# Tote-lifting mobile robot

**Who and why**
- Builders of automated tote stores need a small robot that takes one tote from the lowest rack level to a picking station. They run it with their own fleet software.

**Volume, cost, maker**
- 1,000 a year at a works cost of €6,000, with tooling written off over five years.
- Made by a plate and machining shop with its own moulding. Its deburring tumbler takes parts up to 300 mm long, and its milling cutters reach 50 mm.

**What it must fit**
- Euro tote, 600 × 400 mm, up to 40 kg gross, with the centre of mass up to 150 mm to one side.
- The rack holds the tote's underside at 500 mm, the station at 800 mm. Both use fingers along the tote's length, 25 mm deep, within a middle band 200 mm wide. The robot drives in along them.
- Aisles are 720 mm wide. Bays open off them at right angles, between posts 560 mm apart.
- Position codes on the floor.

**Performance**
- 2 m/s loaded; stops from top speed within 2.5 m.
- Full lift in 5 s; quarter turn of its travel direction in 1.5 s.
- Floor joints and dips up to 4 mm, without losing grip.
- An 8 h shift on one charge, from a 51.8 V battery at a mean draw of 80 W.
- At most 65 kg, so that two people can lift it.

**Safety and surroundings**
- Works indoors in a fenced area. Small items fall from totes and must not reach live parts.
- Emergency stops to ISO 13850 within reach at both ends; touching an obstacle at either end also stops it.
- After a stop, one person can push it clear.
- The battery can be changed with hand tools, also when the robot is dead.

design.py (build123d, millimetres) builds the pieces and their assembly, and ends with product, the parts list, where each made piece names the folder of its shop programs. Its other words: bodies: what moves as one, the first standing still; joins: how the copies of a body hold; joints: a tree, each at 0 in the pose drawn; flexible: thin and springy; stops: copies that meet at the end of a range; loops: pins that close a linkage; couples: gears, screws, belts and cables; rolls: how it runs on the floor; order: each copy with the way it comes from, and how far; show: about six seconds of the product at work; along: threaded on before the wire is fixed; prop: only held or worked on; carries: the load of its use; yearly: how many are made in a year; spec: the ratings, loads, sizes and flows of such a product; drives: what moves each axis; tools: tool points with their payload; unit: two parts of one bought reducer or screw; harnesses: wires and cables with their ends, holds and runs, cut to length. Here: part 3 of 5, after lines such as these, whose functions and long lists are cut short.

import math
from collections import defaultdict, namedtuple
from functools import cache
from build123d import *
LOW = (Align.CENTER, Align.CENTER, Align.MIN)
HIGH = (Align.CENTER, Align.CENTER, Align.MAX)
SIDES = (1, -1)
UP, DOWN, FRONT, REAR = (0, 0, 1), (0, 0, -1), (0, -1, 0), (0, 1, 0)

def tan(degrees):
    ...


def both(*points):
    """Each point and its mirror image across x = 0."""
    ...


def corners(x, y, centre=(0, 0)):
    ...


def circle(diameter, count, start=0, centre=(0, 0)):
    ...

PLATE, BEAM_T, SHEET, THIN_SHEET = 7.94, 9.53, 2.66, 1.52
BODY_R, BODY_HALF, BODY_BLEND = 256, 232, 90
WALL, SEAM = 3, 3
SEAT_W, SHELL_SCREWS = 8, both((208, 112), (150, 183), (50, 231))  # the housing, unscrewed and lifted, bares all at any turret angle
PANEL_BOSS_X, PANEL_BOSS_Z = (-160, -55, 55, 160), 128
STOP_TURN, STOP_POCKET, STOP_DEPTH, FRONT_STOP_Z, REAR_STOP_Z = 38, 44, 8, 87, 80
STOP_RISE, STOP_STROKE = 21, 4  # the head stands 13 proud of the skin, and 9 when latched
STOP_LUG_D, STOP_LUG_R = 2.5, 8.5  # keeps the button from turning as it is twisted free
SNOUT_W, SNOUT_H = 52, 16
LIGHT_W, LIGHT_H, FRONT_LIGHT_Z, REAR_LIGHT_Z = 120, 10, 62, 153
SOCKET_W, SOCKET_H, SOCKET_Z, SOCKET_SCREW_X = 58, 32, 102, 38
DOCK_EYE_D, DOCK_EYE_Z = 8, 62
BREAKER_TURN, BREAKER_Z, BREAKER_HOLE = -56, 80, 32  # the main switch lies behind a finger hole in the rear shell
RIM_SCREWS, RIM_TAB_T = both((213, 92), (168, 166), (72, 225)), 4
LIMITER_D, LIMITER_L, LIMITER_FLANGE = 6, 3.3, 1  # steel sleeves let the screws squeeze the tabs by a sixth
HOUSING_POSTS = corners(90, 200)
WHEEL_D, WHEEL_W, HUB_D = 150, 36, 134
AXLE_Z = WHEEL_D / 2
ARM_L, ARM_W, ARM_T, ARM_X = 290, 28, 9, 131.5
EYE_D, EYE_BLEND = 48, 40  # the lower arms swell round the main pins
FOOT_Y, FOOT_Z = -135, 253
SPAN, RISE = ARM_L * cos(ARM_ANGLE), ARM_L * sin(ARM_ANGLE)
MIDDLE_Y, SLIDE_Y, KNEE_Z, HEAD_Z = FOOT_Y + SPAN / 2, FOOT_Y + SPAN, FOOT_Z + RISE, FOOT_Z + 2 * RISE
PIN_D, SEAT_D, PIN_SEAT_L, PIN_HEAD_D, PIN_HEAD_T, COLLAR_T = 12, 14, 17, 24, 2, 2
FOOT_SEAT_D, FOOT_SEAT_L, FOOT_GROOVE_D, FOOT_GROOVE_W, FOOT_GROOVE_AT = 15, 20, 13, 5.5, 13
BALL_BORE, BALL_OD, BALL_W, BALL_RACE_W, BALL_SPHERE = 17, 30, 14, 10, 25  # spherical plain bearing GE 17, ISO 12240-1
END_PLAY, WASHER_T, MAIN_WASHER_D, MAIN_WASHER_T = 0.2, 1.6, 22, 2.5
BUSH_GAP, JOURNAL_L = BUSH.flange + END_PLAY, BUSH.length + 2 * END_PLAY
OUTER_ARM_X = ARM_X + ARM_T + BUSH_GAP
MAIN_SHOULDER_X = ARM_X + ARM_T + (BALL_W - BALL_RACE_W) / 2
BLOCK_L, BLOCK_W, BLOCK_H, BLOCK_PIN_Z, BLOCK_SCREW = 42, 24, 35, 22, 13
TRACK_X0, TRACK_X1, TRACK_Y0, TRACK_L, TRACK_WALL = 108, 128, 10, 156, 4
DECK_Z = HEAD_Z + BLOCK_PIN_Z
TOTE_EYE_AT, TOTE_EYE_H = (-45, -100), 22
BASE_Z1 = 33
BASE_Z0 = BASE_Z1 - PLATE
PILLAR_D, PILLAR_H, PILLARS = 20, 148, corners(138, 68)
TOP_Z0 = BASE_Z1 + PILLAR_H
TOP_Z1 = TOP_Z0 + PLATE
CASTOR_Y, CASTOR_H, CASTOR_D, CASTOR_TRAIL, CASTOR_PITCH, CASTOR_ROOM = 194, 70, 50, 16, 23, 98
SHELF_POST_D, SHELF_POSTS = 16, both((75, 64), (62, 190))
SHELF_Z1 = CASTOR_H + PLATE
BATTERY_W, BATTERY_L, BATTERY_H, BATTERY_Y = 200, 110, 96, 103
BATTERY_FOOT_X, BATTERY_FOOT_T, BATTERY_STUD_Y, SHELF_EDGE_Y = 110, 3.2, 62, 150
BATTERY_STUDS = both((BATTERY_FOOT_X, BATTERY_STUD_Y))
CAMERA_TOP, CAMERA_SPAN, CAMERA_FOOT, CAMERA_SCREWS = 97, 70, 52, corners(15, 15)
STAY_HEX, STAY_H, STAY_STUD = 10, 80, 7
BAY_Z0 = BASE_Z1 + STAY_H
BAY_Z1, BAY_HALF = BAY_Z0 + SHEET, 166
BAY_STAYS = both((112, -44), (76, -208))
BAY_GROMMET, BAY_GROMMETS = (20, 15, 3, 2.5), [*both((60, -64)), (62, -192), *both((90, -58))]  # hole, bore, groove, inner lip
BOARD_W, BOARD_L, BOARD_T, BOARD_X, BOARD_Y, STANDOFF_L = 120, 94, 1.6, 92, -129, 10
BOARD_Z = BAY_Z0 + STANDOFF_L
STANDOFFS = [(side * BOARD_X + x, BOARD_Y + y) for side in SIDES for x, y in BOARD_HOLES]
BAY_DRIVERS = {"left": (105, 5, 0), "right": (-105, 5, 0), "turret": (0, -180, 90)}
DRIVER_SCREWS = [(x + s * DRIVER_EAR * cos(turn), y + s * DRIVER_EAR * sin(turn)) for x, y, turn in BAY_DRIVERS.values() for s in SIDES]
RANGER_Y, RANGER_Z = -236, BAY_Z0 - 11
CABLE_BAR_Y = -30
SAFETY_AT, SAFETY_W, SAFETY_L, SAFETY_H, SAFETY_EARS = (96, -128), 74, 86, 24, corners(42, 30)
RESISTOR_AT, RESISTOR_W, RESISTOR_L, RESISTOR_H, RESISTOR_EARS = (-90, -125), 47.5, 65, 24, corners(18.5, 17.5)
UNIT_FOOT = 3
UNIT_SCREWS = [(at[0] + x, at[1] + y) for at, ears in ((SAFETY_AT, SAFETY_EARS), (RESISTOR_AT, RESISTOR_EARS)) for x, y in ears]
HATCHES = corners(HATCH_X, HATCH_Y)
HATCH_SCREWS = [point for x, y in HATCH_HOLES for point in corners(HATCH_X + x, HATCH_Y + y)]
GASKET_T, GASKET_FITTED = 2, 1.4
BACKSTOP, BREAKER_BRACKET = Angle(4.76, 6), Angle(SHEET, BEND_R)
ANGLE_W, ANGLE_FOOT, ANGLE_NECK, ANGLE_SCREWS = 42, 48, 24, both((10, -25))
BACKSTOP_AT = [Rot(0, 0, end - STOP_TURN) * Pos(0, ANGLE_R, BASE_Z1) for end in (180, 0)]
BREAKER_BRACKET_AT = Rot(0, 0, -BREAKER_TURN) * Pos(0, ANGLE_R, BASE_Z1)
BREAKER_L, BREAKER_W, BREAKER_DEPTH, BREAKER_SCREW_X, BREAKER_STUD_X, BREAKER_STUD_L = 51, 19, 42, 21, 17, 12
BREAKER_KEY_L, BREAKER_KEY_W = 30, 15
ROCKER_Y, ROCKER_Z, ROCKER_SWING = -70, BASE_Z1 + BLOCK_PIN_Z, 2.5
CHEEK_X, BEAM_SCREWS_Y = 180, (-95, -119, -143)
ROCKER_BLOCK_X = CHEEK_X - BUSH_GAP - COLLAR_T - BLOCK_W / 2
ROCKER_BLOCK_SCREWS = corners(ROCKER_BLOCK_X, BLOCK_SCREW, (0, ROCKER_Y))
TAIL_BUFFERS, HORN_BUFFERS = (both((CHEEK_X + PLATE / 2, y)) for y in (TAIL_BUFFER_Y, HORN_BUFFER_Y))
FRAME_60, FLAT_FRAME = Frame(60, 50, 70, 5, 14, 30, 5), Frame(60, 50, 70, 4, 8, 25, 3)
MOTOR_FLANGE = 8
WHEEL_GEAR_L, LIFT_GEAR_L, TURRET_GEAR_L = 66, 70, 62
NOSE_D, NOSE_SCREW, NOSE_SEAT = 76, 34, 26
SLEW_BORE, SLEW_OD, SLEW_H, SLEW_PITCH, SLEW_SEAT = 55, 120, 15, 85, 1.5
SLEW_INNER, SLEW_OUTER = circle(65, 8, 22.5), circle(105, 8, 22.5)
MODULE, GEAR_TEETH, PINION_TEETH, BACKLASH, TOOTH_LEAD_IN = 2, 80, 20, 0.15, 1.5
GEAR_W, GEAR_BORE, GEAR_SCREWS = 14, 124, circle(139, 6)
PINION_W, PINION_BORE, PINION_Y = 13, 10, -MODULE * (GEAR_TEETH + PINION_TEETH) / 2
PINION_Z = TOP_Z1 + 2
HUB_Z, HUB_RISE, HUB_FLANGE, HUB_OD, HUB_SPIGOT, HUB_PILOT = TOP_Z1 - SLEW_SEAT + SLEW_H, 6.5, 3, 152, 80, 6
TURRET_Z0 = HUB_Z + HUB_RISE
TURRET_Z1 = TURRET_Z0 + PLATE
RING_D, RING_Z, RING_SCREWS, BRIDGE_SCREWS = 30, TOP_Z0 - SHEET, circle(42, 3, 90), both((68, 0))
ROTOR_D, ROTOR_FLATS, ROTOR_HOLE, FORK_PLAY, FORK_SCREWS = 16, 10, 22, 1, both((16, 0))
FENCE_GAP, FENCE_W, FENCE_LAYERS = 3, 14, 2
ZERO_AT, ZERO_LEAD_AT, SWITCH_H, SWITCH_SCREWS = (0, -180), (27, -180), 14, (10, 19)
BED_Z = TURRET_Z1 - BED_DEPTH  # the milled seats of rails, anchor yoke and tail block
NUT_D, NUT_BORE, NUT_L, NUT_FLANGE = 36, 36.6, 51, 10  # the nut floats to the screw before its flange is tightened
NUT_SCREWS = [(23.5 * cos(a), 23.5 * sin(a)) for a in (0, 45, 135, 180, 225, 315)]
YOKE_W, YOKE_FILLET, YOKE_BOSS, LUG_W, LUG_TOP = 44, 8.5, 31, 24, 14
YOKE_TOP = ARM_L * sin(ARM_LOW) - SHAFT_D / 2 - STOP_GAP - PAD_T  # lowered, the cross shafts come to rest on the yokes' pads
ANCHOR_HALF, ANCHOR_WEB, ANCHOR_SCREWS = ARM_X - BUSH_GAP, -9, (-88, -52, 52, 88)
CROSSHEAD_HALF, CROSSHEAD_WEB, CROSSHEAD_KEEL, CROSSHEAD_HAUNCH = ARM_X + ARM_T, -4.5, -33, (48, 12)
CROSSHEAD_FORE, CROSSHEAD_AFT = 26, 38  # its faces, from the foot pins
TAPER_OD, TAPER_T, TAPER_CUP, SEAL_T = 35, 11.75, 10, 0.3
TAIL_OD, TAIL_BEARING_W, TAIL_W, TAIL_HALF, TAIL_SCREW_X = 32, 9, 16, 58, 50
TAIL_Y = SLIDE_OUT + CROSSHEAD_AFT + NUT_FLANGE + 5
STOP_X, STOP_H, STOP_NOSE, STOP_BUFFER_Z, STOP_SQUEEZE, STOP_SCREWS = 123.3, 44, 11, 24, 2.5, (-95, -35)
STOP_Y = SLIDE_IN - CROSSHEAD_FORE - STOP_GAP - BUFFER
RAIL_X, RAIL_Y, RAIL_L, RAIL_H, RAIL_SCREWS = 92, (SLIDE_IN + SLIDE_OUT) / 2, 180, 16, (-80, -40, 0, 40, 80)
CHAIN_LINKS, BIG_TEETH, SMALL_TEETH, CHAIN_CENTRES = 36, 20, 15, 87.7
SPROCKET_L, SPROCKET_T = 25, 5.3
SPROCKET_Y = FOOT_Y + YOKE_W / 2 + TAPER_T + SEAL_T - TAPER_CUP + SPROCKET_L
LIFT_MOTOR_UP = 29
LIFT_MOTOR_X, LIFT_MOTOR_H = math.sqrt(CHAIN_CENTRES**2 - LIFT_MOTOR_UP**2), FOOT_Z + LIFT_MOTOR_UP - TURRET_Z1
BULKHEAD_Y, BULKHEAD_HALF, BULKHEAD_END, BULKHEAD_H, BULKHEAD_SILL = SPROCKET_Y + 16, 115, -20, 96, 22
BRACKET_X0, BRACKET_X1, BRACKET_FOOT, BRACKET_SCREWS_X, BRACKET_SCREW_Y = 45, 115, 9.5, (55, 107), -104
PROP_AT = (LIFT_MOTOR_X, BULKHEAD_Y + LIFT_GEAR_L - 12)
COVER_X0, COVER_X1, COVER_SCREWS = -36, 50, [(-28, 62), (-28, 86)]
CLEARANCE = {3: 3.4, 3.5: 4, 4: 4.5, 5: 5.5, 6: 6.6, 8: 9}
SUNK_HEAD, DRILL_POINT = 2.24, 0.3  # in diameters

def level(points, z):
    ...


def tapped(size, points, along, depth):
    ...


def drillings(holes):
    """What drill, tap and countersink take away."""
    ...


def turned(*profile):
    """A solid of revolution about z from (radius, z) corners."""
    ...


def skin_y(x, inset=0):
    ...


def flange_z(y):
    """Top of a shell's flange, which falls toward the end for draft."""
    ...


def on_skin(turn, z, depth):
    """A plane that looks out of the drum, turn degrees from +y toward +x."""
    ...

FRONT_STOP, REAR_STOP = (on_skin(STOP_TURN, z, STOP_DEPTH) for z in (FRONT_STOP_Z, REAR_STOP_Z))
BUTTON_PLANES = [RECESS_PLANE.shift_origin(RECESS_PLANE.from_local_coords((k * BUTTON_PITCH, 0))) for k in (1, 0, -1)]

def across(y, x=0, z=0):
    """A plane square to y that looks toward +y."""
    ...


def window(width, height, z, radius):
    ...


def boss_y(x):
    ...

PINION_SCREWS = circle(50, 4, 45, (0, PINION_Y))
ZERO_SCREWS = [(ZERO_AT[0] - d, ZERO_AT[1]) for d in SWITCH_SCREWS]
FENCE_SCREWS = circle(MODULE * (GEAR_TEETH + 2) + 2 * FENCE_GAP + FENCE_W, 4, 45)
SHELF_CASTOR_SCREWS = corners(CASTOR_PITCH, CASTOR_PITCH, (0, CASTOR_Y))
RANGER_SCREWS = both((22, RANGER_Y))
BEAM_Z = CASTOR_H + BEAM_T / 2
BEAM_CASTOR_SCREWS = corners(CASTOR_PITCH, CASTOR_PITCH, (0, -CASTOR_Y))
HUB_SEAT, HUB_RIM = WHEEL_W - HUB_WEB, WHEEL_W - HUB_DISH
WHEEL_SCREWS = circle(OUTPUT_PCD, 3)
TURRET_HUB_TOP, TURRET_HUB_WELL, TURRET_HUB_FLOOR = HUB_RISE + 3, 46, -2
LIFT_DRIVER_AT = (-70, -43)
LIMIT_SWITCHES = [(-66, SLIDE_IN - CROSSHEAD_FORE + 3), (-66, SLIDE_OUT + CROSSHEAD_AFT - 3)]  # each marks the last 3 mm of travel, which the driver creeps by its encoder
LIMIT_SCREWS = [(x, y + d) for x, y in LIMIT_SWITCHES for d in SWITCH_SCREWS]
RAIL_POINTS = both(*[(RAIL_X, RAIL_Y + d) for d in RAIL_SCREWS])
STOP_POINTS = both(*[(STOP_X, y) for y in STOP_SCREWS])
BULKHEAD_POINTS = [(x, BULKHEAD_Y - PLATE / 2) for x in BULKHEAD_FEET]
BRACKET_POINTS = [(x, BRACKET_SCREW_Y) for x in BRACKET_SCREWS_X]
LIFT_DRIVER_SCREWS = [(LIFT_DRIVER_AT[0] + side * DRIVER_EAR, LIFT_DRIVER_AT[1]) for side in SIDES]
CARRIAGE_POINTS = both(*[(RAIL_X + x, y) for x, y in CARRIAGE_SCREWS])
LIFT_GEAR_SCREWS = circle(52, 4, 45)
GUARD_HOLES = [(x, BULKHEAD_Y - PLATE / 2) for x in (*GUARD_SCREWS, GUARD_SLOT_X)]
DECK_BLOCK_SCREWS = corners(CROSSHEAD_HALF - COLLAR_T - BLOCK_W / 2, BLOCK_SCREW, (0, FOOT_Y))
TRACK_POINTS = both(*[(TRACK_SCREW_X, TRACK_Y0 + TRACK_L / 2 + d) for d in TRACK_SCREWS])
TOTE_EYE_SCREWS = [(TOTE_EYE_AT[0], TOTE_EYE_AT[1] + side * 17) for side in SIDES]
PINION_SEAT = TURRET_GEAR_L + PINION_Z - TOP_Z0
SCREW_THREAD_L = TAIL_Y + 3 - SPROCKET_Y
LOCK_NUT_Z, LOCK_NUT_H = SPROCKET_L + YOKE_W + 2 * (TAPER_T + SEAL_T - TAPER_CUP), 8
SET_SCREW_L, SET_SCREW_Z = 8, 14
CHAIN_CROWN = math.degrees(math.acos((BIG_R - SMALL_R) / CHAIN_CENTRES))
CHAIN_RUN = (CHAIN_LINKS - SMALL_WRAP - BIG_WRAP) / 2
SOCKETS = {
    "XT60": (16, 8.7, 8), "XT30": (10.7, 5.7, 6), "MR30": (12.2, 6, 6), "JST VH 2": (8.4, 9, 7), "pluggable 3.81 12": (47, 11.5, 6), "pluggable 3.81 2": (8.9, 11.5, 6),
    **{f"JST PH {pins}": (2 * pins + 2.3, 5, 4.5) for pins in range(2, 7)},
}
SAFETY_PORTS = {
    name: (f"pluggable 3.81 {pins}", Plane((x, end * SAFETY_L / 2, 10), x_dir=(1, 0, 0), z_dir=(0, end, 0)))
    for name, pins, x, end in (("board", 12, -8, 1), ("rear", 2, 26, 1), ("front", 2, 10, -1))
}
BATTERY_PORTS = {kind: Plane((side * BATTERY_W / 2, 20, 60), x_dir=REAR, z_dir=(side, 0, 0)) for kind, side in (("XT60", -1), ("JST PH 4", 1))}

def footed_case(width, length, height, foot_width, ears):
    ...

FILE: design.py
def make_safety_controller():
    with BuildPart() as controller:
        add(footed_case(SAFETY_W, SAFETY_L, SAFETY_H, SAFETY_W + 20, SAFETY_EARS))
        for kind, mouth in SAFETY_PORTS.values():
            with Locations(mouth):
                Box(*SOCKETS[kind], align=HIGH, mode=Mode.SUBTRACT)
    return controller.part


def make_brake_resistor():
    return footed_case(RESISTOR_W - 20, RESISTOR_L, RESISTOR_H, RESISTOR_W, RESISTOR_EARS)


def make_battery():
    """Its front feet fork under two studs, and its rear feet hook over the shelf's edge: with two screws out, it slides off to the rear."""
    edge = SHELF_EDGE_Y - BATTERY_Y
    with BuildPart() as pack:
        with BuildSketch():
            RectangleRounded(BATTERY_W, BATTERY_L, 10)
        extrude(amount=BATTERY_H)
        fillet(pack.edges().group_by(Axis.Z)[-1], 4)
        with BuildSketch():
            with Locations(*both((BATTERY_FOOT_X, BATTERY_STUD_Y - BATTERY_Y))):
                RectangleRounded(24, 20, 1.5)
                SlotCenterPoint((0, -10), (0, 1), LIMITER_D + 0.4, mode=Mode.SUBTRACT)
            with Locations(*both((BATTERY_FOOT_X - 2, edge + BATTERY_FOOT_T))):
                Rectangle(22, 24, align=(Align.CENTER, Align.MAX))
        extrude(amount=BATTERY_FOOT_T)
        with BuildSketch(across(edge, z=-PLATE / 2)):
            with Locations(*both((BATTERY_FOOT_X, 0))):
                Rectangle(18, PLATE + 4)
                Circle(CLEARANCE[4] / 2, mode=Mode.SUBTRACT)
        extrude(amount=BATTERY_FOOT_T)
        for kind, mouth in BATTERY_PORTS.items():
            with Locations(mouth):
                Box(*SOCKETS[kind], align=HIGH, mode=Mode.SUBTRACT)
                if kind == "XT60":
                    with Locations(*both((3.6, 0, -0.5))):
                        Cylinder(1.75, 8, align=HIGH)
    return pack.part


CAMERA_THREADS = tapped(3, level(CAMERA_SCREWS, 0), DOWN, 7)


def make_floor_camera():
    with BuildPart() as camera:
        with BuildSketch():
            RectangleRounded(44, 44, 4)
        extrude(amount=-24)
        add(turned((0, -24), (26, -24), (26, -34), (15, -34), (12, -28), (8, -28), (8, -40), (0, -40)))  # ring light and lens
        add(drillings(CAMERA_THREADS), mode=Mode.SUBTRACT)
    return camera.part


RANGER_THREADS = tapped(4, [(x, 0, 0) for x, _ in RANGER_SCREWS], DOWN, 9)


def make_obstacle_sensor():
    """Its snout stands in the end panel's window, with a pane each for emitter and receiver."""
    face = skin_y(SNOUT_W / 2) + RANGER_Y
    with BuildPart() as sensor:
        Box(62, 24, 22, align=HIGH)
        fillet(sensor.edges().filter_by(Axis.Y), 3)
        with BuildSketch(across(0, z=RANGER_Z - BAY_Z0)):
            RectangleRounded(SNOUT_W, SNOUT_H, 6)
        extrude(amount=-face)
        with Locations(*both((13, -face, RANGER_Z - BAY_Z0))):
            Cylinder(6, 2, rotation=(90, 0, 0), mode=Mode.SUBTRACT)
        add(drillings(RANGER_THREADS), mode=Mode.SUBTRACT)
    return sensor.part


def make_proximity_switch():  # the sensing face looks up, SWITCH_H above the origin
    with BuildPart() as switch:
        Box(12, 12, SWITCH_H, align=LOW)
        Box(24, 12, 5, align=(Align.MIN, Align.CENTER, Align.MIN))
        with Locations(*[(d, 0) for d in SWITCH_SCREWS]):
            Hole(1.7)
    return switch.part


def make_tote_sensor():
    with BuildPart() as sensor:
        Box(16, 42, 5, align=LOW)
        Box(16, 24, TOTE_EYE_H, align=LOW)
        with Locations((0, 5, TOTE_EYE_H), (0, -5, TOTE_EYE_H)):
            Cylinder(4, 2)
        with Locations(*[(0, y - TOTE_EYE_AT[1]) for _, y in TOTE_EYE_SCREWS]):
            Hole(1.7)
    return sensor.part


RING_L, RING_FLANGE, RING_TOP = 40, 6, HUB_Z + TURRET_HUB_FLOOR + SHEET + 1 - RING_Z
RING_THREADS = tapped(3, level(RING_SCREWS, 0), DOWN, RING_FLANGE)


def make_slip_ring_stator():
    r = ROTOR_D / 2 + 0.05
    with BuildPart() as stator:
        add(turned((0, -RING_L), (RING_D / 2, -RING_L), (RING_D / 2, -RING_FLANGE), (25, -RING_FLANGE), (25, 0), (r, 0), (r, -26), (0, -26)))
        add(drillings(RING_THREADS), mode=Mode.SUBTRACT)
    return stator.part


def make_slip_ring_rotor():
    r = ROTOR_D / 2
    with BuildPart() as rotor:
        add(turned((0, -25.9), (r, -25.9), (r, RING_TOP - 1), (r - 1, RING_TOP), (0, RING_TOP)))
        with Locations(*both((ROTOR_FLATS / 2 + r, 0, RING_TOP))):
            Box(ROTOR_D, ROTOR_D, 7, align=HIGH, mode=Mode.SUBTRACT)
    return rotor.part


def make_light_bar():
    """Follows the drum: the lens stands in its slot, and the flange is bonded behind the wall."""
    with BuildPart() as flange:
        add(window(LIGHT_W + 8, LIGHT_H + 8, 0, 5))
        Cylinder(BODY_R - WALL, 40, mode=Mode.INTERSECT)
    with BuildPart() as bar:
        add(window(LIGHT_W, LIGHT_H, 0, 4))
        Cylinder(BODY_R + 0.3, 40, mode=Mode.INTERSECT)
        add(flange.part)
        Cylinder(BODY_R - WALL - 5, 40, mode=Mode.SUBTRACT)
    return bar.part


SOCKET_Y, SOCKET_BACK, CONTACT_X = boss_y(SOCKET_SCREW_X), 8, 13


def make_charge_socket():
    with BuildPart() as socket:
        with BuildSketch(Plane.XY.offset(-SOCKET_BACK)):
            RectangleRounded(SOCKET_W, SOCKET_H, 6)
        extrude(amount=SOCKET_BACK + skin_y(SOCKET_W / 2) - SOCKET_Y)
        with BuildSketch():
            SlotCenterToCenter(2 * SOCKET_SCREW_X, 12)
            with Locations(*both((SOCKET_SCREW_X, 0))):
                Circle(2, mode=Mode.SUBTRACT)
        extrude(amount=-WALL)
        with Locations(*both((CONTACT_X, 0, 2))):
            Cone(8, 12, 15, align=LOW, mode=Mode.SUBTRACT)
            Hole(3)
    return socket.part


def make_charge_contact():
    return turned((0, -SOCKET_BACK - 3), (3, -SOCKET_BACK - 3), (3, 2), (5, 2), (5, 5), (4, 6), (0, 6))


def make_dock_sensor():
    return turned((0, 0), (DOCK_EYE_D / 2, 0), (DOCK_EYE_D / 2, -WALL - 0.1), (7, -WALL - 0.1), (7, -12), (0, -12))


def make_stop_button():
    with BuildPart() as body:
        add(turned((0, -24), (7.5, -24), (7.5, -9.5), (8, -9.5), (8, 0), (10, 0), (10, 5), (6.55, 5), (6.55, -STOP_STROKE - 3), (0, -STOP_STROKE - 3)))
        with Locations((0, STOP_LUG_R)):
            Cylinder(STOP_LUG_D / 2 - 0.15, WALL - 0.5, align=HIGH)
        with Locations(*level(corners(3, 3.5), -24)):
            Box(2.8, 0.5, 4, align=HIGH)
    return body.part


def make_stop_button_head():
    with BuildPart() as head:
        add(turned((0, -3), (6.5, -3), (6.5, 10), (15, 10), (15, STOP_RISE), (0, STOP_RISE)))
        fillet(head.edges().group_by(Axis.Z)[-1], 4)
    return head.part


def make_push_button():
    with BuildPart() as button:
        add(turned((0, -20), (7.5, -20), (7.5, -12), (8, -12), (8, 0), (9, 0), (9, 1), (8, 2), (6.2, 2), (6.2, 1.2), (5.8, 1.2), (5.8, 2), (0, 2)))
        with Locations(*both((3, 0, -20))):
            Box(2, 0.5, 4, align=HIGH)
    return button.part


BREAKER_THREADS = tapped(3, both((BREAKER_SCREW_X, 0, 0)), DOWN, 6)
BREAKER_STUDS = both((BREAKER_STUD_X, 0, -BREAKER_DEPTH))


def make_main_switch():
    with BuildPart() as breaker:
        Box(BREAKER_L, BREAKER_W, BREAKER_DEPTH, align=HIGH)
        with BuildSketch(Plane.XZ):  # the rocker key, switched on
            Polygon((-BREAKER_KEY_L / 2, 0), (BREAKER_KEY_L / 2, 0), (BREAKER_KEY_L / 2, 4), (0, 4.5), (1 - BREAKER_KEY_L / 2, 8.5), align=None)
        extrude(amount=BREAKER_KEY_W / 2, both=True)
        with Locations(*BREAKER_STUDS):  # their nuts come with the switch and are left out
            Cylinder(2.5, BREAKER_STUD_L, align=HIGH)
        add(drillings(BREAKER_THREADS), mode=Mode.SUBTRACT)
    return breaker.part


MOUNT_H = 4


def make_tie_mount():
    with BuildPart() as mount:
        Box(16, 7.5, 1.2, align=LOW)
        Box(8, 5, MOUNT_H, align=LOW)
        with Locations((0, 0, 1.2)):
            Box(4, 5, 1.6, align=LOW, mode=Mode.SUBTRACT)
    return mount.part


def grommet(hole, bore, groove, barb):
    """The panel's top face lies on z = 0."""
    lip = hole / 2 + 2.5
    with BuildPart() as part:
        add(turned((bore / 2, 2), (lip, 2), (lip, 0), (hole / 2, 0), (hole / 2, -groove), (hole / 2 + barb, -groove), (hole / 2 + barb, -groove - 2), (bore / 2, -groove - 2)))
        fillet(part.edges().group_by(Axis.Z)[0] + part.edges().group_by(Axis.Z)[-1], 0.8)
    return part.part


def make_panel_nut():
    with BuildPart() as nut:
        with BuildSketch():
            RegularPolygon(9.5, 6, major_radius=False)
            Circle(8, mode=Mode.SUBTRACT)
        extrude(amount=3)
    return nut.part


# ---------------------------------------------------------------- screws
# Machine screws come with a thread-locking patch, which their standard names leave out

KEY = {"cap": {3: 2.5, 4: 3, 5: 4, 6: 5}, "low": {3: 2, 4: 2.5, 5: 3, 6: 4, 8: 5}}


def screw(size, length, head, key):
    """A shank toward -z under a head of that profile, with its hexagon socket."""
    with BuildPart() as part:
        add(turned((0, -length), (0.38 * size, -length), (size / 2, 0.12 * size - length), *head, (0, head[-1][1])))
        with BuildSketch(Plane.XY.offset(head[-1][1])):
            RegularPolygon(key / 2, 6, major_radius=False)
        extrude(amount=-0.4 * size, mode=Mode.SUBTRACT)
    return part.part


def make_cap_screw(size, length):
    r = {3: 5.5, 4: 7, 5: 8.5, 6: 10}[size] / 2
    return screw(size, length, [(size / 2, 0), (r, 0), (r, 0.9 * size), (0.9 * r, size)], KEY["cap"][size])


def make_button_screw(size, length):
    r = {3: 5.7, 4: 7.6, 5: 9.5, 6: 10.5, 8: 14}[size] / 2
    return screw(size, length, [(size / 2, 0), (r, 0), (r, 0.08 * size), (0.9 * r, 0.22 * size), (0.7 * r, 0.42 * size), (0.48 * r, 0.55 * size)], KEY["low"][size])


def make_countersunk_screw(size, length):
    r = SUNK_HEAD * size / 2
    return screw(size, length, [(size / 2, size / 2 - r), (r, 0)], KEY["low"][size])

def make_tapping_screw(size, length):
    with BuildPart() as part:
        add(turned((0, -length), (0.35, -length), (size / 2, 2.8 - length), (size / 2, 0), (3.3, 0), (3.3, 1.7), (2.25, 2.9), (0, 2.9)))
        with Locations((0, 0, 2.9)):
            Box(3.6, 0.8, 3, mode=Mode.SUBTRACT)
            Box(0.8, 3.6, 3, mode=Mode.SUBTRACT)
    return part.part


def make_clinch_nut():
    return turned((2, -0.9), (2.7, -0.9), (2.7, 0), (3.95, 0), (3.95, 2), (2, 2))


def make_compression_limiter():
    top = LIMITER_L + LIMITER_FLANGE
    return turned((2.15, 0), (LIMITER_D / 2, 0), (LIMITER_D / 2, LIMITER_L), (LIMITER_D, LIMITER_L), (LIMITER_D, top), (2.15, top))


def make_bush(size):
    with BuildPart() as bush:
        Cylinder(size.seat / 2, size.length - size.flange, align=HIGH)
        chamfer(bush.edges().sort_by(Axis.Z)[0], 0.6, 0.6 * tan(20), reference=bush.faces().filter_by(GeomType.CYLINDER)[0])
        Cylinder(size.flange_d / 2, size.flange, align=LOW)
        Hole(size.bore / 2)
        fillet(bush.edges().group_by(Axis.Z)[-1].sort_by(SortBy.RADIUS)[0], 0.9 * size.flange)
        with Locations((0, -size.flange_d / 2)):  # the joint of the rolled strip
            Box(0.21, size.flange_d, 3 * size.length, mode=Mode.SUBTRACT)
    return bush.part


STAY_THREAD = tapped(5, [(0, 0, STAY_H)], DOWN, 10)


def make_stay():
    with BuildPart() as stay:
        with BuildSketch():
            RegularPolygon(STAY_HEX / 2, 6, major_radius=False)
        extrude(amount=STAY_H)
        Cylinder(2.5, STAY_STUD, align=HIGH)
        add(drillings(STAY_THREAD), mode=Mode.SUBTRACT)
    return stay.part


# ---------------------------------------------------------------- places, in the order of assembly

PLACES, BODIES, JOINS, SCREWS = defaultdict(list), defaultdict(list), [], {}
STANDARDS = {"Cap": "ISO4762 M", "Button": "ISO7380 M", "Countersunk": "ISO10642 M", "Tapping": "TAPPING "}
HERE, TURNED_ROUND = Location(), Rot(0, 0, 180)


def facing(point, way, x_way=None):
    return Plane(point, x_dir=x_way, z_dir=way).location


def forward(x, y, z):
    """The place of a yoke: its z points to the front and its y up."""
    return facing((x, y, z), FRONT, (1, 0, 0))


def spot(place, point=(0, 0, 0)):
    return [round(v, 4) for v in (place * Pos(*point)).position]


def heading(place, way=UP):
    return [round(v, 5) for v in (place * Pos(*way)).position - place.position]


def put(piece, body, *places):
    """Adds copies of a piece to a body, and gives their names."""
    names = [f"{piece}-{len(PLACES[piece]) + k + 1}" for k in range(len(places))]
    PLACES[piece] += places
    BODIES[body] += names
    return names


def fit(names, way=UP, travel=40):
    return {"put": names, "from": list(way), "travel": travel}


def joined(names, other, how):
    JOINS.extend([name, other, how] for name in names)
    return names


def screws(kind, size, length, body, points, way=UP, frame=HERE):
    """The step that drives screws whose heads look along way."""
    piece = f"{kind} screw {'' if kind == 'Tapping' else 'M'}{size}x{length}"
    SCREWS[piece] = (kind, size, length)
    return fit(put(piece, body, *[frame * facing(p, way) for p in points]), heading(frame, way), length + 1)


def bushed(root, body, eye, piece="Bush"):  # the rolled bush is oversize until it is pressed in, and is drawn as it sits
    """The flange lies at the journal's root."""
    place = root * facing((0, 0, BUSH_GAP), DOWN)
    return fit(joined(put(piece, body, place), eye, "press"), heading(place), 15)


def pinned(piece, root, body, eye, way=UP):
    return fit(joined(put(piece, body, root), eye, "press"), heading(root, way), 50)


def capped(root, body, washer="Pivot washer", tip=JOURNAL_L, thickness=WASHER_T):
    """The washer and screw on the end of a journal."""
    return [fit(put(washer, body, root * Pos(0, 0, tip)), heading(root), 5), screws("Button", 6, 10, body, [(0, 0, tip + thickness)], UP, root)]


def aside(name, steps, way=UP, travel=40):
    return [{"group": name, "steps": steps}, fit(["@" + name], way, travel)]


def reducer(kind, axis, body, out_body, place, out_turn=HERE):
    return put(f"{kind} reducer", body, place) + put(f"{kind} reducer input", f"{axis} rotor", place) + put(f"{kind} reducer output", out_body, place * out_turn)


def motor(kind, axis, body, place, frame):
    parts = put(f"{kind} motor", body, place) + put(f"{kind} motor shaft", f"{axis} rotor", place)
    return [fit(parts, heading(place, DOWN), 35), screws("Cap", frame.screw, 16, body, level(circle(frame.pcd, 4, 45), -MOTOR_FLANGE), DOWN, place)]


def journal(side, x, y, z):
    return facing((side * x, y, z), (side, 0, 0), REAR)


def arm_at(side, x, z, slope):
    """An arm's x points to its upper end."""
    return facing((side * x, MIDDLE_Y, z + RISE / 2), (side, 0, 0), (0, slope * SPAN, RISE))


SIDE_NAME = {1: "left", -1: "right"}
ENDS = {"rear": HERE, "front": TURNED_ROUND}
DRIVE_AT = {side: facing((side * (CHEEK_X - NOSE_SEAT), 0, AXLE_Z), (side, 0, 0), FRONT) for side in SIDES}
TURRET_DRIVE_AT = facing((0, PINION_Y, TOP_Z0 - TURRET_GEAR_L), UP, REAR)
LIFT_DRIVE_AT = facing((LIFT_MOTOR_X, BULKHEAD_Y + LIFT_GEAR_L, FOOT_Z + LIFT_MOTOR_UP), FRONT, (-1, 0, 0))
DRIVER_AT = {name: Pos(x, y, BAY_Z1) * Rot(0, 0, turn) for name, (x, y, turn) in BAY_DRIVERS.items()} | {"lift": Pos(*LIFT_DRIVER_AT, TURRET_Z1)}
ZERO_SWITCH_AT = Pos(*ZERO_AT, TOP_Z1) * TURNED_ROUND
LIMIT_SWITCH_AT = [Pos(x, y, TURRET_Z1) * Rot(0, 0, 90) for x, y in LIMIT_SWITCHES]
BUTTON_AT = [TURNED_ROUND * plane.location for plane in BUTTON_PLANES]
STOP_AT = {"front": TURNED_ROUND * FRONT_STOP.location, "rear": REAR_STOP.location}
SOCKET_AT = across(SOCKET_Y, z=SOCKET_Z).location
BATTERY_AT = Pos(0, BATTERY_Y, SHELF_Z1)
BREAKER_AT = BREAKER_BRACKET_AT * across(-BREAKER_BRACKET.thickness, z=BREAKER_Z - BASE_Z1).location
LIFT_MOTOR = "Brake motor-3"


def on_wall(turn, z, way):
    """A place inside the drum's wall; x runs with the turn (1), against it (-1) or upward (0)."""
    wall = on_skin(turn, z, WALL + 0.03 + 0.07 * abs(way))
    return facing(wall.origin, -wall.z_dir, -way * wall.x_dir if way else UP)


# Self-adhesive tie mounts: the piece that each sticks to, and its place, with x along the bundle
TIE_MOUNTS = {
    "battery": ("Electronics tray", facing((-157, 8, BAY_Z1), UP, REAR)),
    "battery bus": ("Electronics tray", facing((157, 8, BAY_Z1), UP, REAR)),
    "left supply": ("Electronics tray", facing((12, CABLE_BAR_Y - 6, BAY_Z1), UP, (1, 0, 0))),
    "right bus": ("Electronics tray", facing((-12, CABLE_BAR_Y + 6, BAY_Z1), UP, (1, 0, 0))),
    "turret motor": ("Turret reducer", TURRET_DRIVE_AT * Pos(0, -26, 18)),
    "turret encoder": ("Turret reducer", TURRET_DRIVE_AT * Pos(0, 26, 18)),
    **{f"edge {k}": ("Base plate", facing((x, y, BASE_Z1), UP, way)) for k, (x, y, way) in enumerate(((-100, 160, (1, -2, 0)), (5, 112, (1, 0, 0)), (121, 44, FRONT), (124, -42, FRONT)), 1)},
    **{f"{name} {k}": ("Top plate", facing((x, y, TOP_Z0), DOWN, REAR)) for name, x in (("rear", 154), ("stop", 166), ("charge", -164)) for k, y in enumerate((-35, 105), 1)},
    **{f"{SIDE_NAME[side]} motor": ("Top plate", facing((side * 68, -42, TOP_Z0), DOWN, (side, 2, 0))) for side in SIDES},
    "battery plug": ("Top plate", facing((-116, -78, TOP_Z0), DOWN, REAR)),
    "panel cover": ("Front shell", on_wall(157, 142, 0)),
    "rear cover": ("Rear shell", on_wall(-18, 160, -1)),
    "charge cover": ("Rear shell", on_wall(19, 132, 1)),
    **{f"rear stop {k}": ("Rear shell", on_wall(turn, REAR_STOP_Z, 1)) for k, turn in enumerate((-22, 0, 22), 1)},
    "front stop 1": ("Front shell", on_wall(180, 160, 1)),
    "front stop 2": ("Front shell", on_wall(203, 136, 0)),
    "slip ring": ("Turret plate", facing((-12, -50, TURRET_Z1), UP, FRONT)),
    "low switch": ("Turret plate", facing((-58, 131, TURRET_Z1), UP, FRONT)),
    "switch lead": ("Turret plate", facing((-53, 14, TURRET_Z1), UP, FRONT)),
    "lift motor": ("Brake motor", LIFT_DRIVE_AT * facing((FRAME_60.side / 2, 3, -25), (1, 0, 0), UP)),
    "lift encoder": ("Brake motor", LIFT_DRIVE_AT * facing((FRAME_60.side / 2, -11, -25), (1, 0, 0), UP)),
    "stop block": ("Stop block", facing((-STOP_X, -50, TURRET_Z1 + STOP_H), UP, FRONT)),
    "lower arm 1": ("lower frame", arm_at(-1, ARM_X, FOOT_Z, 1) * facing((0, 5 - EYE_D / 2, 0), DOWN, (1, 0, 0))),
    "lower arm 2": ("lower frame", arm_at(-1, ARM_X, FOOT_Z, 1) * facing((70, ARM_W / 2, ARM_T / 2), REAR, (1, 0, 0))),
    **{f"upper arm {k}": ("upper right arm", arm_at(-1, OUTER_ARM_X, KNEE_Z, -1) * facing((d, ARM_W / 2, ARM_T / 2), REAR, (1, 0, 0))) for k, d in enumerate((-115, 30), 1)},
    "deck": ("Deck", facing((TOTE_EYE_AT[0] - 42, TOTE_EYE_AT[1], DECK_Z), DOWN, (1, 0, 0))),
}
MOUNT_COPIES = {}


def tie_mounts(piece, body, copy=None):
    places = {name: place for name, (carrier, place) in TIE_MOUNTS.items() if carrier == piece}
    MOUNT_COPIES.update(zip(places, put("Tie mount", body, *places.values())))
    return [fit(joined([MOUNT_COPIES[name]], copy or f"{piece}-1", "glue"), heading(place), 25) for name, place in places.items()]


def castor(end, y, body):
    top = Pos(0, y, CASTOR_H)
    parts = put("Castor plate", body, top) + put("Castor fork", f"{end} castor", top)
    for side in SIDES:
        parts += put("Castor wheel", f"{end} castor {SIDE_NAME[side]} wheel", journal(side, 14.1, y + CASTOR_TRAIL, CASTOR_D / 2))
    return fit(parts, DOWN)


def limited(points, z, frame=HERE):
    """Flanged sleeves and the screws that are tightened on them."""
    sleeves = put("Compression limiter", "chassis", *[frame * Pos(p) for p in level(points, z)])
    return [fit(sleeves), screws("Button", 4, 10, "chassis", level(points, z + LIMITER_L + LIMITER_FLANGE), UP, frame)]


def chassis_steps():
    steps = [
        {"put": put("Base plate", "chassis", Pos(0, 0, BASE_Z0))},
        fit(put("Safety controller", "chassis", Pos(*SAFETY_AT, BASE_Z1)) + put("Brake resistor", "chassis", Pos(*RESISTOR_AT, BASE_Z1))),
        screws("Cap", 4, 10, "chassis", level(UNIT_SCREWS, BASE_Z1 + UNIT_FOOT)),
        *tie_mounts("Base plate", "chassis"),
    ]
    for side in SIDES:
        block = put("Pivot block", "chassis", facing((side * (ROCKER_BLOCK_X - BLOCK_W / 2), ROCKER_Y, ROCKER_Z), (side, 0, 0), (0, side, 0)))
        steps += aside(f"{SIDE_NAME[side]} rocker pivot", [{"put": block}, pinned("Pivot pin", journal(side, CHEEK_X - BUSH_GAP, ROCKER_Y, ROCKER_Z), "chassis", block[0])])
    steps += [screws("Countersunk", 6, 20, "chassis", level(ROCKER_BLOCK_SCREWS, BASE_Z0), DOWN), fit(put("Buffer", "chassis", *[Pos(x, y, BASE_Z1) for x, y in TAIL_BUFFERS]))]
    for side in SIDES:
        wheel, root = f"{SIDE_NAME[side]} wheel", journal(side, CHEEK_X - BUSH_GAP, ROCKER_Y, ROCKER_Z)
        cheek = put("Rocker cheek", "rocker", facing((side * (CHEEK_X + PLATE / 2) - PLATE / 2, 0, 0), (1, 0, 0), REAR))
        drive = [
            {"put": cheek},
            bushed(root, "rocker", cheek[0]),
            fit(reducer("Wheel", wheel, "rocker", wheel, DRIVE_AT[side]), (-side, 0, 0), 60),
            screws("Cap", 5, 16, "rocker", level(corners(NOSE_SCREW, NOSE_SCREW), NOSE_SEAT - 8), DOWN, DRIVE_AT[side]),
            *motor("Brake", wheel, "rocker", DRIVE_AT[side], FRAME_60),
        ]
        steps += aside(f"{SIDE_NAME[side]} drive", drive, (side, 0, 0), 200)  # joined by the beam, the cheeks are captive on their pins
    steps += aside("castor beam", [{"put": put("Rocker beam", "rocker", Pos(0, 0, CASTOR_H))}, castor("front", -CASTOR_Y, "rocker"), screws("Countersunk", 6, 16, "rocker", level(BEAM_CASTOR_SCREWS, CASTOR_H + BEAM_T))], UP, 130)
    steps += [screws("Cap", 5, 20, "rocker", [(side * (CHEEK_X + PLATE), y, BEAM_Z) for y in BEAM_SCREWS_Y], (side, 0, 0)) for side in SIDES]
    camera = [{"put": put("Camera bracket", "chassis", Pos(0, 0, BASE_Z1))}, fit(put("Floor camera", "chassis", Pos(0, 0, CAMERA_TOP)), DOWN, 70), screws("Button", 3, 8, "chassis", level(CAMERA_SCREWS, CAMERA_TOP + SHEET))]
    steps += [*aside("camera", camera, UP, 100), screws("Cap", 4, 10, "chassis", level(corners(12, CAMERA_FOOT), BASE_Z1 + SHEET))]
    for piece, points, size, length in (("Shelf post", SHELF_POSTS, 6, 16), ("Pillar", PILLARS, 8, 20)):
        steps += [fit(put(piece, "chassis", *[Pos(x, y, BASE_Z1) for x, y in points]), UP, 100), screws("Countersunk", size, length, "chassis", level(points, BASE_Z0), DOWN)]
    shelf = [{"put": put("Battery shelf", "chassis", Pos(0, 0, CASTOR_H))}, castor("rear", CASTOR_Y, "chassis"), screws("Countersunk", 6, 16, "chassis", level(SHELF_CASTOR_SCREWS, SHELF_Z1))]
    shelf += limited(BATTERY_STUDS, SHELF_Z1)
    return steps + [
        fit(put("Stay", "chassis", *[Pos(x, y, BASE_Z1) for x, y in BAY_STAYS]), UP, 100),
        *aside("shelf", shelf, UP, 190),
        screws("Countersunk", 6, 16, "chassis", level(SHELF_POSTS, SHELF_Z1)),
        fit(put("Battery", "chassis", BATTERY_AT), REAR, 210),
        screws("Cap", 4, 16, "chassis", both((BATTERY_FOOT_X, SHELF_EDGE_Y + BATTERY_FOOT_T, SHELF_Z1 - PLATE / 2)), REAR),
    ]


def electrics_steps():
    bay = put("Electronics tray", "chassis", Pos(0, 0, BAY_Z0))
    tray = [
        {"put": bay},
        # Standoffs and nuts clinch themselves into the sheet with their knurls as they are pressed
        fit(joined(put("Standoff", "chassis", *[Pos(x, y, BAY_Z0) for x, y in STANDOFFS]), bay[0], "press"), DOWN),
        fit(joined(put("Clinch nut", "chassis", *[facing(p, DOWN) for p in level(DRIVER_SCREWS, BAY_Z0)]), bay[0], "press"), DOWN),
        fit(joined(put("Tray grommet", "chassis", *[Pos(p) for p in level(BAY_GROMMETS, BAY_Z1)]), bay[0], "snap")),
        fit(put("Obstacle sensor", "chassis", Pos(0, RANGER_Y, BAY_Z0)), DOWN),
        screws("Button", 4, 10, "chassis", level(RANGER_SCREWS, BAY_Z1)),
        fit(put("Servo driver", "chassis", *[DRIVER_AT[name] for name in BAY_DRIVERS])),
        screws("Cap", 4, 8, "chassis", level(DRIVER_SCREWS, BAY_Z1 + 3)),
        fit(put("Power board", "chassis", Pos(-BOARD_X, BOARD_Y, BOARD_Z)) + put("Main board", "chassis", Pos(BOARD_X, BOARD_Y, BOARD_Z))),
        screws("Button", 3, 8, "chassis", level(STANDOFFS, BOARD_Z + BOARD_T)),
        *tie_mounts("Electronics tray", "chassis"),
    ]
    slip_ring = [
        {"put": put("Slip ring bridge", "chassis", Pos(0, 0, RING_Z))},
        fit(put("Slip ring stator", "chassis", Pos(0, 0, RING_Z)) + put("Slip ring rotor", "turret", Pos(0, 0, RING_Z)), DOWN),
        screws("Button", 3, 8, "chassis", level(RING_SCREWS, TOP_Z0)),
    ]
    mesh = Rot(0, 0, 180 / PINION_TEETH)
    top = [
        {"put": put("Top plate", "chassis", Pos(0, 0, TOP_Z0))},
        fit(joined(put("Plate grommet", "chassis", Pos(*ZERO_LEAD_AT, TOP_Z1)), "Top plate-1", "snap")),
        *tie_mounts("Top plate", "chassis"),
        fit(put("Buffer", "chassis", *[facing(p, DOWN) for p in level(HORN_BUFFERS, TOP_Z0)]), DOWN),
        fit(reducer("Turret", "turret", "chassis", "pinion", TURRET_DRIVE_AT, mesh), DOWN),
        screws("Countersunk", 4, 16, "chassis", level(PINION_SCREWS, TOP_Z1)),
        *motor("Turret", "turret", "chassis", TURRET_DRIVE_AT, FLAT_FRAME),
        *tie_mounts("Turret reducer", "chassis"),
        fit(put("Pinion", "pinion", TURRET_DRIVE_AT * Pos(0, 0, PINION_SEAT) * mesh)),
        fit(put("Pinion washer", "pinion", Pos(0, PINION_Y, PINION_Z + PINION_W))),
        screws("Button", 4, 10, "pinion", [(0, PINION_Y, PINION_Z + PINION_W + 1)]),
        fit(put("Slewing outer ring", "chassis", Pos(0, 0, HUB_Z - SLEW_H)) + put("Slewing inner ring", "turret", Pos(0, 0, HUB_Z - SLEW_H))),
        screws("Cap", 5, 16, "chassis", level(SLEW_OUTER, HUB_Z - 5.4)),
        *[fit(put("Gear fence", "chassis", Pos(0, 0, TOP_Z1 + k * PLATE))) for k in range(FENCE_LAYERS)],
        screws("Countersunk", 4, 25, "chassis", level(FENCE_SCREWS, TOP_Z1 + FENCE_LAYERS * PLATE)),
        fit(put("Proximity switch", "chassis", ZERO_SWITCH_AT)),
        screws("Cap", 3, 12, "chassis", level(ZERO_SCREWS, TOP_Z1 + 5)),
        *aside("slip ring", slip_ring, DOWN),
        screws("Button", 4, 10, "chassis", level(BRIDGE_SCREWS, RING_Z), DOWN),
    ]
    return [*aside("electronics", tray, UP, 110), screws("Button", 5, 10, "chassis", level(BAY_STAYS, BAY_Z1)), *aside("top", top, UP, 150), screws("Countersunk", 8, 20, "chassis", level(PILLARS, TOP_Z1))]


def panel_nut(place):
    return fit(put("Panel nut", "chassis", place * Pos(0, 0, -WALL - 3)), heading(place, DOWN), 30)


def stop_button(end):
    place = STOP_AT[end]
    return [fit(put("Stop button", "chassis", place) + put("Stop button head", f"{end} stop", place), heading(place), 60), panel_nut(place)]


def hatch_places(z, thickness):
    """Those of two opposite corners lie the other way up."""
    return [Pos(x, y, z) if x * y > 0 else facing((x, y, z + thickness), DOWN, (1, 0, 0)) for x, y in HATCHES]


def hatch_steps():
    return [
        fit(put("Hatch gasket", "chassis", *hatch_places(TOP_Z1, GASKET_T))),
        fit(put("Hatch", "chassis", *hatch_places(TOP_Z1 + GASKET_FITTED, THIN_SHEET))),
        screws("Button", 4, 10, "chassis", level(HATCH_SCREWS, TOP_Z1 + GASKET_FITTED + THIN_SHEET)),
    ]


def angle_steps():
    steps = []
    for place in BACKSTOP_AT:
        outward = [60 * v for v in heading(place, REAR)]
        steps += [{"put": put("Backstop", "chassis", place), "path": [[0, 0, 24], outward]}, screws("Button", 5, 12, "chassis", level(ANGLE_SCREWS, BACKSTOP.thickness), UP, place)]
    return steps + [
        fit(put("Switch bracket", "chassis", BREAKER_BRACKET_AT), UP, 160),
        screws("Button", 5, 10, "chassis", level(ANGLE_SCREWS, BREAKER_BRACKET.thickness), UP, BREAKER_BRACKET_AT),
        {"put": put("Main switch", "chassis", BREAKER_AT), "path": [[10 * v for v in heading(BREAKER_AT, DOWN)], [0, 0, 110]]},
        screws("Button", 3, 8, "chassis", both((BREAKER_SCREW_X, 0, BREAKER_BRACKET.thickness)), UP, BREAKER_AT),
    ]


def cover_steps():
    steps = []
    for end, place in ENDS.items():
        rim = put("Rim bumper", "chassis", place)
        steps += aside(f"{end} bumper", [{"put": rim}, fit(joined(put("Safety edge", "chassis", place), rim[0], "glue"), heading(place, REAR), 200)], heading(place, REAR), 200)
        steps += limited(RIM_SCREWS, BASE_Z1, place)
    panel = [{"put": put("End panel", "chassis", TURNED_ROUND)}, fit(joined(put("Light bar", "chassis", TURNED_ROUND * Pos(0, 0, FRONT_LIGHT_Z)), "End panel-1", "glue"), REAR)]
    for piece, place in zip(("Power button", "Reset button", "Release button"), BUTTON_AT):
        panel += [fit(put(piece, "chassis", place), heading(place)), panel_nut(place)]
    front = [{"put": put("Front shell", "chassis", TURNED_ROUND)}, *aside("panel", panel + stop_button("front"), REAR, 60), screws("Tapping", 3.5, 13, "chassis", [(x, WALL - boss_y(x), PANEL_BOSS_Z) for x in PANEL_BOSS_X], REAR), *tie_mounts("Front shell", "chassis")]
    rear = [
        {"put": put("Rear shell", "chassis", HERE)},
        fit(joined(put("Light bar", "chassis", Pos(0, 0, REAR_LIGHT_Z)) + put("Dock sensor", "chassis", across(BODY_R, z=DOCK_EYE_Z).location), "Rear shell-1", "glue"), FRONT),
        fit(put("Charge socket", "chassis", SOCKET_AT) + put("Charge contact", "chassis", *[SOCKET_AT * Pos(side * CONTACT_X, 0) for side in SIDES]), FRONT),
        screws("Tapping", 3.5, 13, "chassis", both((SOCKET_SCREW_X, 0, -WALL)), DOWN, SOCKET_AT),
        *tie_mounts("Rear shell", "chassis"),
        *stop_button("rear"),
    ]
    shells = aside("front cover", front, FRONT, 260) + aside("rear cover", rear, REAR, 260)
    return steps, shells + [screws("Button", 4, 10, "chassis", [(x, end * y, flange_z(y) + 0.02) for x, y in SHELL_SCREWS for end in SIDES])]


def wheel_steps():
    steps = []
    for side in SIDES:
        body, place = f"{SIDE_NAME[side]} wheel", DRIVE_AT[side] * Pos(0, 0, WHEEL_GEAR_L - HUB_SEAT)
        hub = put("Wheel hub", body, place)
        steps += aside(body, [{"put": hub}, fit(joined(put("Tyre", body, place), hub[0], "overmould"), (side, 0, 0))], (side, 0, 0))
        steps += [screws("Countersunk", 6, 20, body, level(WHEEL_SCREWS, WHEEL_W), UP, place)]
    return steps


def rest_pad(y, body, yoke):
    return fit(joined(put("Rest pad", body, Pos(0, y, FOOT_Z + YOKE_TOP)), yoke, "glue"))


def turret_steps():
    yoke_at, bulkhead_at = forward(0, FOOT_Y + YOKE_W / 2, FOOT_Z), forward(0, BULKHEAD_Y, TURRET_Z1)
    anchor = [{"put": put("Anchor yoke", "turret", yoke_at)}]
    for end in SIDES:
        place = facing((0, FOOT_Y + end * (YOKE_W / 2 - TAPER_CUP), FOOT_Z), (0, end, 0))
        anchor += [fit(joined(put("Thrust bearing cup", "turret", place), "Anchor yoke-1", "press") + put("Thrust bearing cone", "ball screw", place), (0, end, 0))]
        anchor += [fit(put("Bearing seal", "ball screw", place), (0, end, 0))]
    anchor += [rest_pad(FOOT_Y, "turret", "Anchor yoke-1")]
    turret = [
        {"put": put("Turret plate", "turret", Pos(0, 0, TURRET_Z0))},
        fit(put("Reducer post", "turret", Pos(*PROP_AT, TURRET_Z1))),
        screws("Countersunk", 6, 16, "turret", [(*PROP_AT, TURRET_Z0)], DOWN),
        fit(put("Turret hub", "turret", Pos(0, 0, HUB_Z)), DOWN),
        fit(put("Ring gear", "turret", Pos(0, 0, TURRET_Z0 - HUB_FLANGE - GEAR_W)), DOWN),
        screws("Countersunk", 6, 20, "turret", level(GEAR_SCREWS, TURRET_Z1)),
        screws("Button", 8, 8, "turret", [(*ZERO_AT, TURRET_Z0)], DOWN),  # the flag of the zero switch
        fit(put("Bulkhead", "turret", bulkhead_at)),
        screws("Countersunk", 4, 16, "turret", level(BULKHEAD_POINTS, TURRET_Z0), DOWN),
        fit(put("Rail", "turret", *[Pos(p) for p in both((RAIL_X, RAIL_Y, BED_Z))])),
        screws("Cap", 3, 12, "turret", level(RAIL_POINTS, BED_Z + 5.5)),
        {"put": put("Carriage", "crosshead", *[Pos(p) for p in both((RAIL_X, SLIDE_Y, BED_Z))]), "path": [[0, 90, 0], [0, 0, 110]]},
        fit(put("Proximity switch", "turret", *LIMIT_SWITCH_AT)),
        screws("Cap", 3, 12, "turret", level(LIMIT_SCREWS, TURRET_Z1 + 5)),
        *tie_mounts("Turret plate", "turret"),
        *aside("anchor", anchor, UP, 110),
        screws("Cap", 6, 35, "turret", [(x, FOOT_Y, FOOT_Z + ANCHOR_WEB) for x in ANCHOR_SCREWS]),
        fit(put("Stop block", "turret", *[facing((side * STOP_X - BEAM_T / 2, 0, TURRET_Z1), (1, 0, 0), REAR) for side in SIDES]), UP, 60),
        screws("Button", 5, 16, "turret", level(STOP_POINTS, TURRET_Z0), DOWN),
        *tie_mounts("Stop block", "turret", "Stop block-2"),
        fit(put("Buffer", "turret", *[facing(p, REAR) for p in both((STOP_X, STOP_Y, TURRET_Z1 + STOP_BUFFER_Z))]), REAR),
    ]

    # Each sprocket is turned so that its gaps meet the chain's rollers.
    slant = math.degrees(math.asin(LIFT_MOTOR_UP / CHAIN_CENTRES))
    screw_at = forward(0, SPROCKET_Y, FOOT_Z) * Rot(0, 0, slant + CHAIN_CROWN)
    small_turn = (slant + CHAIN_CROWN + CHAIN_RUN * 360 / SMALL_TEETH) % (360 / SMALL_TEETH)
    small_at = forward(LIFT_MOTOR_X, SPROCKET_Y, FOOT_Z + LIFT_MOTOR_UP) * Rot(0, 0, small_turn)
    chain_at = forward(0, SPROCKET_Y - SPROCKET_T / 2, FOOT_Z) * Rot(0, 0, slant)
    nut_at = forward(0, SLIDE_Y + CROSSHEAD_AFT, FOOT_Z)
    tail_at, tail_bearing_at = forward(0, TAIL_Y + TAIL_W, FOOT_Z), facing((0, SPROCKET_Y + SCREW_THREAD_L, FOOT_Z), REAR, DOWN)
    crosshead = [
        {"put": put("Crosshead", "crosshead", nut_at)},
        fit(put("Ball nut", "crosshead", nut_at) + put("Ball screw", "ball screw", screw_at), REAR, 330),
        rest_pad(SLIDE_Y, "crosshead", "Crosshead-1"),
    ]
    gear = [
        {"put": put("Motor bracket", "turret", bulkhead_at)},
        fit(reducer("Lift", "lift", "turret", "motor sprocket", LIFT_DRIVE_AT, Rot(0, 0, 180 + small_turn)), REAR),
        screws("Button", 5, 16, "turret", level(LIFT_GEAR_SCREWS, LIFT_GEAR_L + PLATE), UP, LIFT_DRIVE_AT),
        fit(put("Motor sprocket", "motor sprocket", small_at), FRONT),
        fit(put("Set screw", "motor sprocket", small_at * facing((0, 15, SET_SCREW_Z), REAR)), heading(small_at, REAR)),
    ]
    return [
        *aside("turret", turret),
        screws("Cap", 5, 20, "turret", level(SLEW_INNER, HUB_Z + TURRET_HUB_TOP)),
        fit(put("Slip ring fork", "turret", Pos(0, 0, HUB_Z + TURRET_HUB_FLOOR))),
        screws("Button", 3, 8, "turret", level(FORK_SCREWS, HUB_Z + TURRET_HUB_FLOOR + SHEET)),
        *aside("lift gear", gear, UP, 110),
        fit(put("Screw sprocket", "ball screw", screw_at), UP, 110),
        *aside("crosshead", crosshead, REAR, 400),
        screws("Button", 3, 20, "crosshead", [(x, SLIDE_Y + y, FOOT_Z + CROSSHEAD_WEB) for x, y in CARRIAGE_POINTS]),
        {"put": put("Lock nut", "ball screw", screw_at * Pos(0, 0, LOCK_NUT_Z)), "path": [[0, -14, 0], [0, 0, 80]]},
        screws("Button", 6, 20, "crosshead", level(NUT_SCREWS, -NUT_FLANGE), DOWN, nut_at),
        {"put": put("Chain", "turret", chain_at), "in_place": "opened"},
        fit(put("Bracket washer", "turret", *[Pos(p) for p in level(BRACKET_POINTS, TURRET_Z1 + BRACKET_FOOT)]), UP, 100),
        screws("Cap", 6, 20, "turret", level(BRACKET_POINTS, TURRET_Z1 + BRACKET_FOOT + WASHER_T)),  # tightened once the chain's slack is set
        *motor("Brake", "lift", "turret", LIFT_DRIVE_AT, FRAME_60),
        fit(put("Tail block", "turret", tail_at), REAR),
        fit(put("Tail bearing inner", "ball screw", tail_bearing_at) + put("Tail bearing outer", "turret", tail_bearing_at), REAR),
        fit(joined(put("Circlip", "ball screw", tail_bearing_at * Pos(0, 0, TAIL_BEARING_W + 0.05)), "Ball screw-1", "snap"), REAR),
        screws("Cap", 6, 40, "turret", both((TAIL_SCREW_X, TAIL_Y + TAIL_W / 2, FOOT_Z + CROSSHEAD_WEB))),  # the block has found its place on the screw
        fit(put("Stay", "turret", *[Pos(x, y, TURRET_Z1) for x, y in HOUSING_POSTS])),
        *tie_mounts("Brake motor", "turret", LIFT_MOTOR),
        fit(put("Servo driver", "turret", DRIVER_AT["lift"]), UP, 110),
        screws("Cap", 4, 10, "turret", level(LIFT_DRIVER_SCREWS, TURRET_Z1 + 3)),
        fit(put("Chain cover", "turret", bulkhead_at * Pos(0, 0, -THIN_SHEET)), UP, 100),
        screws("Button", 4, 10, "turret", level(COVER_SCREWS, -THIN_SHEET), DOWN, bulkhead_at),
    ]


def main_root(side):
    """The main pin's shoulder; its journal points inward."""
    return journal(-side, -MAIN_SHOULDER_X, MIDDLE_Y, FOOT_Z + RISE / 2)


def main_bearing(side, eye):
    place = main_root(side) * Pos(0, 0, BALL_W / 2)
    return fit(joined(put("Main bearing outer", "lower frame", place), eye, "press") + put("Main bearing inner", f"lower {SIDE_NAME[side]} arm", place), heading(place), 15)


def frame_steps(body, z, shaft_y, arm):
    """Two inner arms are pressed onto their cross shaft, clocked by a bar through their far holes."""
    steps = []
    for side in SIDES:
        inner = put(arm, body, arm_at(side, ARM_X, z, 1))
        centre = journal(side, CROSSHEAD_HALF, MIDDLE_Y, z + RISE / 2)
        half = [{"put": inner}, main_bearing(side, inner[0]) if body == "lower frame" else pinned("Centre pin", centre, body, inner[0], DOWN)]
        if side == 1:
            half += [fit(put("Cross shaft", body, journal(1, 0, shaft_y, KNEE_Z)), (-1, 0, 0))]
        joined(inner, f"Cross shaft-{len(PLACES['Cross shaft'])}", "press")
        if body == "lower frame":
            half += [bushed(journal(side, ANCHOR_HALF, FOOT_Y, FOOT_Z), body, inner[0], "Foot bush")] + (tie_mounts(body, body, inner[0]) if side < 0 else [])
        else:
            stud, wheel = journal(-side, -ARM_X, SLIDE_Y, HEAD_Z), f"{SIDE_NAME[side]} roller"
            roller = put("Roller", wheel, stud * Pos(0, 0, BUSH_GAP))
            half += [pinned("Centre pin", stud, body, inner[0], DOWN), *aside(wheel, [{"put": roller}, bushed(stud, wheel, roller[0])], (-side, 0, 0)), *capped(stud, body)]
        steps += aside(f"{body} {SIDE_NAME[side]} side", half, (side, 0, 0), 25)
    return steps

def foot_steps(body, half, y, way):
    """Pins an arm to each end of a yoke; the set screws go in from that way."""
    steps = [fit(put("Foot pin", body, journal(side, half, y, FOOT_Z)), (side, 0, 0)) for side in SIDES]
    heads = both((half - FOOT_GROOVE_AT, y + way[1] * (FOOT_GROOVE_D / 2 + SET_SCREW_L), FOOT_Z))
    return steps + [fit(put("Set screw", body, *[facing(p, way) for p in heads]), way, 20)]


def scissor_steps():
    """The scissor and deck are put together on the bench, in a fixture that holds the journals at their centres, and go onto the yokes as one."""
    guard = [fit(put("Drive guard", "turret", Pos(0, 0, TURRET_Z1 + BULKHEAD_H))), screws("Button", 4, 10, "turret", level(GUARD_HOLES, TURRET_Z1 + BULKHEAD_H + SHEET))]
    steps = frame_steps("lower frame", FOOT_Z, SLIDE_Y, "Lower arm")
    halves = frame_steps("upper frame", KNEE_Z, FOOT_Y, "Scissor arm")
    deck = [{"put": put("Deck", "deck", Pos(0, 0, DECK_Z))}]
    for side in SIDES:
        block = put("Pivot block", "deck", facing((side * (CROSSHEAD_HALF - COLLAR_T - BLOCK_W), FOOT_Y, HEAD_Z), (side, 0, 0), (0, -side, 0)))
        deck += aside(f"{SIDE_NAME[side]} deck pivot", [{"put": block}, pinned("Pivot pin", journal(side, CROSSHEAD_HALF, FOOT_Y, HEAD_Z), "deck", block[0])], DOWN)
        deck += [fit(put("Roller track", "deck", facing((side * TRACK_X0, TRACK_Y0 + TRACK_L * (side + 1) / 2, HEAD_Z), (0, -side, 0), (side, 0, 0))), DOWN)]
    deck += [
        screws("Countersunk", 6, 20, "deck", level(DECK_BLOCK_SCREWS, DECK_Z + PLATE)),
        screws("Countersunk", 5, 16, "deck", level(TRACK_POINTS, DECK_Z + PLATE)),
        fit(put("Tote sensor", "deck", Pos(*TOTE_EYE_AT, DECK_Z + PLATE))),
        screws("Cap", 3, 12, "deck", level(TOTE_EYE_SCREWS, DECK_Z + PLATE + 5)),
        *tie_mounts("Deck", "deck"),
    ]
    upper = halves + aside("deck", deck, FRONT, 80)
    for side in SIDES:
        boss_out, lug_up = arm_at(side, OUTER_ARM_X, FOOT_Z, -1), arm_at(-1, -side * (OUTER_ARM_X + ARM_T / 2) - ARM_T / 2, KNEE_Z, -1)
        for stage, z, place, above in (("lower", FOOT_Z, boss_out, "upper frame"), ("upper", KNEE_Z, lug_up, "deck")):
            body = f"{stage} {SIDE_NAME[side]} arm"
            outer = put(f"Outer {stage} arm", body, place)
            top, centre, bottom = [journal(side, CROSSHEAD_HALF, FOOT_Y + k * SPAN / 2, z + RISE - k * RISE / 2) for k in range(3)]
            if stage == "lower":
                boss = joined(put("Arm boss", body, place * Pos(0, 0, ARM_T)), outer[0], "weld")
                fittings = [fit(boss, (side, 0, 0)), pinned("Main pin", main_root(side), body, outer[0], DOWN), bushed(bottom, body, outer[0], "Foot bush")]
                joined(fittings[1]["put"], boss[0], "press")
            else:
                fittings = [bushed(root, body, outer[0]) for root in (centre, bottom)]
            steps += aside(body, [{"put": outer}, *fittings, bushed(top, body, outer[0]), *tie_mounts(body, body, outer[0])], (side, 0, 0), 20)
            if body == "lower left arm":
                steps += aside("upper stage", upper, (-1, 0, 0), 15)
            steps += capped(top, above)
            steps += capped(main_root(side), body, "Main washer", BALL_W, MAIN_WASHER_T) if stage == "lower" else capped(centre, "upper frame") + capped(bottom, "lower frame")
    return guard + aside("scissor", steps, UP, 100) + foot_steps("turret", ANCHOR_HALF, FOOT_Y, FRONT) + foot_steps("crosshead", CROSSHEAD_HALF, SLIDE_Y, REAR)
